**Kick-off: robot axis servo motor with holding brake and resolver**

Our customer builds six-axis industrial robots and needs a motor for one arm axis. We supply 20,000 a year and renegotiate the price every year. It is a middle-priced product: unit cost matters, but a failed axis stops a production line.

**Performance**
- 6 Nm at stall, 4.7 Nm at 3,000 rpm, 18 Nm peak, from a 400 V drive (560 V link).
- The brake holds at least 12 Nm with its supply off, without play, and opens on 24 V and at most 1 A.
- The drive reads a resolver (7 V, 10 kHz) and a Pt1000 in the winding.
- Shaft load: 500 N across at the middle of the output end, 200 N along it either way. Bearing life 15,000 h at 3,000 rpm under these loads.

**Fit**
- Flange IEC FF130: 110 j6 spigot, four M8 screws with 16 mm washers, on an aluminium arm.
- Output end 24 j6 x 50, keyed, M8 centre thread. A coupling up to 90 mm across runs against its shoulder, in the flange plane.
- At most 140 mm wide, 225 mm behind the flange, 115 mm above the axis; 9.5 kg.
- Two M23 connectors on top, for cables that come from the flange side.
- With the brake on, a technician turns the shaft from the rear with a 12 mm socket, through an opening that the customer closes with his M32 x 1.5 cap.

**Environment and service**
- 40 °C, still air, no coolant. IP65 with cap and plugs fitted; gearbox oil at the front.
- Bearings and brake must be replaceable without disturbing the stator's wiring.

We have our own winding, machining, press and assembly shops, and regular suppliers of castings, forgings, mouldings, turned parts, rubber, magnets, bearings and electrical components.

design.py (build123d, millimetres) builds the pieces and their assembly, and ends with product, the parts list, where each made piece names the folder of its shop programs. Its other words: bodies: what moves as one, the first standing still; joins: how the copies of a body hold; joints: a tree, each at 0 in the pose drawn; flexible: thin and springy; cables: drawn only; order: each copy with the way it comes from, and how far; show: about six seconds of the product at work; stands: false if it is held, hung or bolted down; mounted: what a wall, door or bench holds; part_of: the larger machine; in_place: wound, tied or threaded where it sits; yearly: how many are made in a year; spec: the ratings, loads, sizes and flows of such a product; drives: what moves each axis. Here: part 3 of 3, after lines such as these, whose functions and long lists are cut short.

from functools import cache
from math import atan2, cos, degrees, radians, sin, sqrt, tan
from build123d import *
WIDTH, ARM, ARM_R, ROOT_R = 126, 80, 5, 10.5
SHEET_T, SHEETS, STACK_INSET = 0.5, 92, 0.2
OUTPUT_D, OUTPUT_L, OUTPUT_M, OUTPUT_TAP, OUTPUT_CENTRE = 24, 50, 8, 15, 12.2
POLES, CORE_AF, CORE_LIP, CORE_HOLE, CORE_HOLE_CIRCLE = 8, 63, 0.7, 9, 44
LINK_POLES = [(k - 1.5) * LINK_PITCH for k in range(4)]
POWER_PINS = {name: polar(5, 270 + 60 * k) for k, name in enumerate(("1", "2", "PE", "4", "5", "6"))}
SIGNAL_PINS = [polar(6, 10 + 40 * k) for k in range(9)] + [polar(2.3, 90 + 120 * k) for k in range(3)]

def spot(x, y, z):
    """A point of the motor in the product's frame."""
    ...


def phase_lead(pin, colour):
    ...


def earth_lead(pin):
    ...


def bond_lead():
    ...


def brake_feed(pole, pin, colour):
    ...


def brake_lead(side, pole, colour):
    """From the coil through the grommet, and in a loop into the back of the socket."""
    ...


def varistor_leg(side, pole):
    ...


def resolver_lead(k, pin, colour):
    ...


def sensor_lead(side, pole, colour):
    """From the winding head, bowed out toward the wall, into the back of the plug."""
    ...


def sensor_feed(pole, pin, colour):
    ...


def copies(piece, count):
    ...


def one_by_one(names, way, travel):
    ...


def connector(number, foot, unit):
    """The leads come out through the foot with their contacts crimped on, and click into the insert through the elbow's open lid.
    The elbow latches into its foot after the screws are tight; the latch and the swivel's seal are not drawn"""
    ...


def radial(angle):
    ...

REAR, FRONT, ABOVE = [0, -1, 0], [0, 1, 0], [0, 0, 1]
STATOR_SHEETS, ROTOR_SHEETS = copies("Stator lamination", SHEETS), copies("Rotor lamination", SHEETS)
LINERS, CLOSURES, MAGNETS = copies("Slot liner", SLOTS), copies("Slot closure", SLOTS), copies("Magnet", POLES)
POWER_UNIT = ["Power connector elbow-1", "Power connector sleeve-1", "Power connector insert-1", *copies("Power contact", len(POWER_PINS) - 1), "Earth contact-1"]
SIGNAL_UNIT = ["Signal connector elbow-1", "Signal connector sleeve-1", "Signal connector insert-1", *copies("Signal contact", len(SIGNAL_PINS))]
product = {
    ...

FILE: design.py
    "joins": [
        # the sheets are stacked on a mandrel, every other quarter turned by 180 degrees to cancel the strip's taper
        # two laser seams along the lower channels join them all, and so carry the earth from the spot-welded tab to each
        *[[a, b, "weld"] for a, b in zip(STATOR_SHEETS, STATOR_SHEETS[1:])],
        ["Earth tab-1", STATOR_SHEETS[-1], "weld"],
        *[[name, "Front shield-1", "press"] for name in copies("Stack dowel", 2)],
        ["Shield dowel-1", "Brake housing-1", "press"],
        *[[name, "Winding-1", "glue"] for name in (*LINERS, *CLOSURES)],
        *[[name, STATOR_SHEETS[SHEETS // 2], "glue"] for name in LINERS],
        *[[name, "Winding-1", "tie"] for name in copies("Lacing", 2)],
        # pushed in between two coils before the head is laced tight, then bonded by the resin
        ["Temperature sensor-1", "Winding-1", "glue"],
        *[[name, "Shaft-1", "press"] for name in (*ROTOR_SHEETS, *copies("Balancing disc", 2))],
        *[[name, ROTOR_SHEETS[SHEETS // 2], "glue"] for name in MAGNETS],
        ["Balancing disc-1", ROTOR_SHEETS[0], "glue"],
        ["Balancing disc-2", ROTOR_SHEETS[-1], "glue"],
        *[["Rotor band-1", name, "glue"] for name in MAGNETS],
        *[[name, "Shaft-1", "press"] for name in ("Output key-1", "Brake key-1", "Front bearing inner ring-1", "Rear bearing inner ring-1", "Brake armature-1")],
        ["Tolerance ring-1", "Shaft-1", "snap"],
        ["Resolver rotor-1", "Tolerance ring-1", "press"],
        # the seal's rubber case is 0.2 over its bore, and is drawn as fitted
        ["Shaft seal-1", "Front shield-1", "press"],
        ["Grommet-1", "Rear shield-1", "snap"],
        ["Inner plug-1", "Brake housing-1", "snap"],
        ["Inner socket-1", "Rear shield-1", "snap"],
        # bedded in silicone, under the cover and away from the heat of coil and winding
        ["Varistor-1", "Rear shield-1", "glue"],
        # both gaskets have an adhesive back, and are laid on from their carrier film
        ["Shield gasket-1", "Rear shield-1", "glue"],
        ["Cover gasket-1", "Cover-1", "glue"],
        ["Rating label-1", STATOR_SHEETS[SHEETS // 2], "glue"],
        ["Sticker-1", "Front shield-1", "glue"],
    ],
    "joints": [{"name": "shaft", "type": "hinge", "on": "frame", "moves": "rotor", "at": spot(0, 0, 0), "axis": FRONT}],
    "drives": [{"joint": "shaft", "by": ["Winding-1", "Magnet-1"], "rated": 4.7, "peak": 18, "speed": 18000, "brake": True}],
    # Rails; drive, brake switch and stop circuit are in the robot's cabinet, and a stop cuts both torque and brake supply.
    #   Motor: 560 V link through the drive, 4.5 A at stall, 14 A peak. Power contacts 1, 2 and 6 feed U, V and W.
    #   Earth: the leading contact PE, bonded to the shell, to a lug on the housing's bare seat; a second lug there bonds the stack.
    #     The rear shield is earthed through the bare register, the front shield through the tie bolts and their bare seats.
    #   Brake: 24 V, 0.75 A from the drive's brake output, on power contacts 4 (plus) and 5, through two poles of the inner plug.
    #     The varistor's legs are crimped in with the coil's leads at the inner socket.
    #   Resolver: 7 V, 10 kHz, 65 mA from the drive's resolver input; excitation, sine and cosine on six signal contacts.
    #   Pt1000: 1 mA from the drive's temperature input, on two signal contacts and the inner plug's other poles; the drive trips on it and on overcurrent.
    # The leads lie in glass-fibre sleeves, with a loop of slack under each connector; they are drawn bare and without it
    "cables": [
        *[phase_lead(POWER_PINS[name], colour) for name, colour in (("1", "red"), ("2", "orange"), ("6", "yellow"))],
        earth_lead(POWER_PINS["PE"]),
        bond_lead(),
        brake_feed(LINK_POLES[0], POWER_PINS["4"], "white"),
        brake_feed(LINK_POLES[1], POWER_PINS["5"], "black"),
        brake_lead(-1, LINK_POLES[0], "white"),
        brake_lead(1, LINK_POLES[1], "black"),
        varistor_leg(-1, LINK_POLES[0]),
        varistor_leg(1, LINK_POLES[1]),
        *[resolver_lead(k, SIGNAL_PINS[pin], colour) for k, (pin, colour) in enumerate(zip((0, 1, 2, 9, 3, 4), ("red", "black", "yellow", "blue", "white", "green")))],
        sensor_lead(-1, LINK_POLES[2], "blue"),
        sensor_lead(1, LINK_POLES[3], "red"),
        sensor_feed(LINK_POLES[2], SIGNAL_PINS[5], "blue"),
        sensor_feed(LINK_POLES[3], SIGNAL_PINS[7], "red"),
    ],

    "order": [
        {"group": "stator", "steps": [
            {"put": [STATOR_SHEETS[0]]},
            *one_by_one(STATOR_SHEETS[1:], REAR, 10),
            {"put": ["Earth tab-1"], "from": REAR, "travel": 10},
            {"put": LINERS, "from": REAR, "travel": 60},
            {"put": CLOSURES, "from": REAR, "travel": 60},
            {"put": ["Winding-1"], "in_place": "wound"},
            {"put": ["Temperature sensor-1"], "from": REAR, "travel": 15},
            {"put": copies("Lacing", 2), "in_place": "tied"},
        ]},
        {"group": "rear shield", "steps": [
            {"put": ["Rear shield-1"]},
            {"put": ["Grommet-1"], "from": REAR, "travel": 30},
            {"put": ["Inner socket-1"], "from": FRONT, "travel": 15},
            {"put": ["Shield gasket-1"], "from": FRONT, "travel": 15},
            {"put": ["Varistor-1"], "path": [[0, 0, -1], [0, -25, 0]]},
        ]},
        {"group": "cover", "steps": [
            {"put": ["Cover-1"]},
            {"put": ["Cover gasket-1"], "from": FRONT, "travel": 15},
        ]},
        {"group": "rotor", "steps": [
            {"put": ["Shaft-1"]},
            *one_by_one(["Balancing disc-1", *ROTOR_SHEETS, "Balancing disc-2"], REAR, 175),
            *[{"put": [name], "from": radial(k * 360 / POLES), "travel": 20} for k, name in enumerate(MAGNETS)],
            {"put": ["Rotor band-1"], "in_place": "wound"},
            {"put": ["Front bearing inner ring-1", "Front bearing outer ring-1"], "from": FRONT, "travel": 80},
            {"put": ["Brake key-1"], "from": radial(90), "travel": 15},
            {"put": ["Brake armature-1", "Brake body-1", "Brake coil-1"], "from": REAR, "travel": 110},
            {"put": ["Gap shim-1"], "from": REAR, "travel": 65},
            {"put": ["Rear bearing inner ring-1", "Rear bearing outer ring-1"], "from": REAR, "travel": 65},
            {"put": ["Tab washer-1"], "from": REAR, "travel": 55},
            {"put": ["Lock nut-1"], "from": REAR, "travel": 55},
            # on the bench, open all round: the coil's leads go through the grommet and click into the back of the socket
            {"put": ["@rear shield"], "from": REAR, "travel": 75},
            {"put": copies("Brake screw", 4), "from": REAR, "travel": 50},
            # with the retainer tight, a feeler gauge checks the brake's gap
            {"put": ["Bearing retainer-1"], "from": REAR, "travel": 55},
        ]},
        {"put": ["Front shield-1"]},
        {"put": ["Wave spring-1", *copies("Stack dowel", 2)], "from": REAR, "travel": 30},
        # both rims that meet the stack get a bead of flange sealant, which is no piece
        {"put": ["@stator"], "from": REAR, "travel": 80},
        {"put": ["Brake housing-1"], "from": REAR, "travel": 30},
        # the housing is wired through its empty rear bore, before the rotor goes in; plug and lugs come crimped on the stator's leads
        {"put": ["Inner plug-1", "Earth lug-1"], "from": REAR, "travel": 20},
        {"put": ["Earth lug-2"], "from": REAR, "travel": 20},
        {"put": ["Earth screw-1"], "from": REAR, "travel": 25},
        *connector(1, "Power connector foot-1", POWER_UNIT),
        {"put": ["Shield dowel-1"], "from": REAR, "travel": 15},
        # the dowel clocks the rear shield before the inner plug meets its socket; the rotor comes out again with no lead to part
        {"put": ["@rotor"], "from": REAR, "travel": 195},
        {"put": copies("Sealing washer", 4), "from": REAR, "travel": 15},
        {"put": copies("Tie bolt", 4), "from": REAR, "travel": 165},
        {"put": ["Shaft seal-1"], "from": FRONT, "travel": 60},
        {"put": ["Output key-1"], "from": radial(90), "travel": 15},
        {"put": ["Tolerance ring-1"], "from": REAR, "travel": 35},
        {"put": ["Resolver rotor-1", "Resolver stator-1"], "from": REAR, "travel": 45},
        # the rotor goes on near its angle; the stator is then turned a few degrees to zero, and clamped
        {"put": ["Resolver clamp-1"], "from": REAR, "travel": 40},
        {"put": copies("Clamp screw", 3), "from": REAR, "travel": 25},
        *connector(2, "Signal connector foot-1", SIGNAL_UNIT),
        {"put": ["@cover"], "from": REAR, "travel": 35},
        {"put": copies("Cover screw", 2), "from": REAR, "travel": 25},
        {"put": ["Rating label-1", "Sticker-1"], "from": ABOVE, "travel": 5},
    ],
    "show": [{"move": {"shaft": 270}, "seconds": 1.5}, {"move": {"shaft": -180}, "seconds": 1.5}, {"move": {"shaft": 720}, "seconds": 3, "steady": True}],
    "spec": {
        "grams": 8700,
        "size": [WIDTH, None, None],
        "volts": 400,
        "watts": 1480,  # at the shaft: 4.7 Nm at 3,000 rpm
        "mates": [["Front shield-1", "PCD 130"], ["Shaft-1", "M8"], ["Cover-1", "M32x1.5"]],
        "loads": [{"on": "Shaft-1", "newtons": 500, "way": [0, 0, -1], "at": spot(0, 0, -OUTPUT_L / 2)},
                  {"on": "Shaft-1", "newtons": 200, "way": REAR, "at": spot(0, 0, -OUTPUT_L)},
                  {"on": "Shaft-1", "newtons": 200, "way": FRONT, "at": spot(0, 0, -OUTPUT_L)},
                  {"joint": "shaft", "newton_metres": 18}],
    },
}
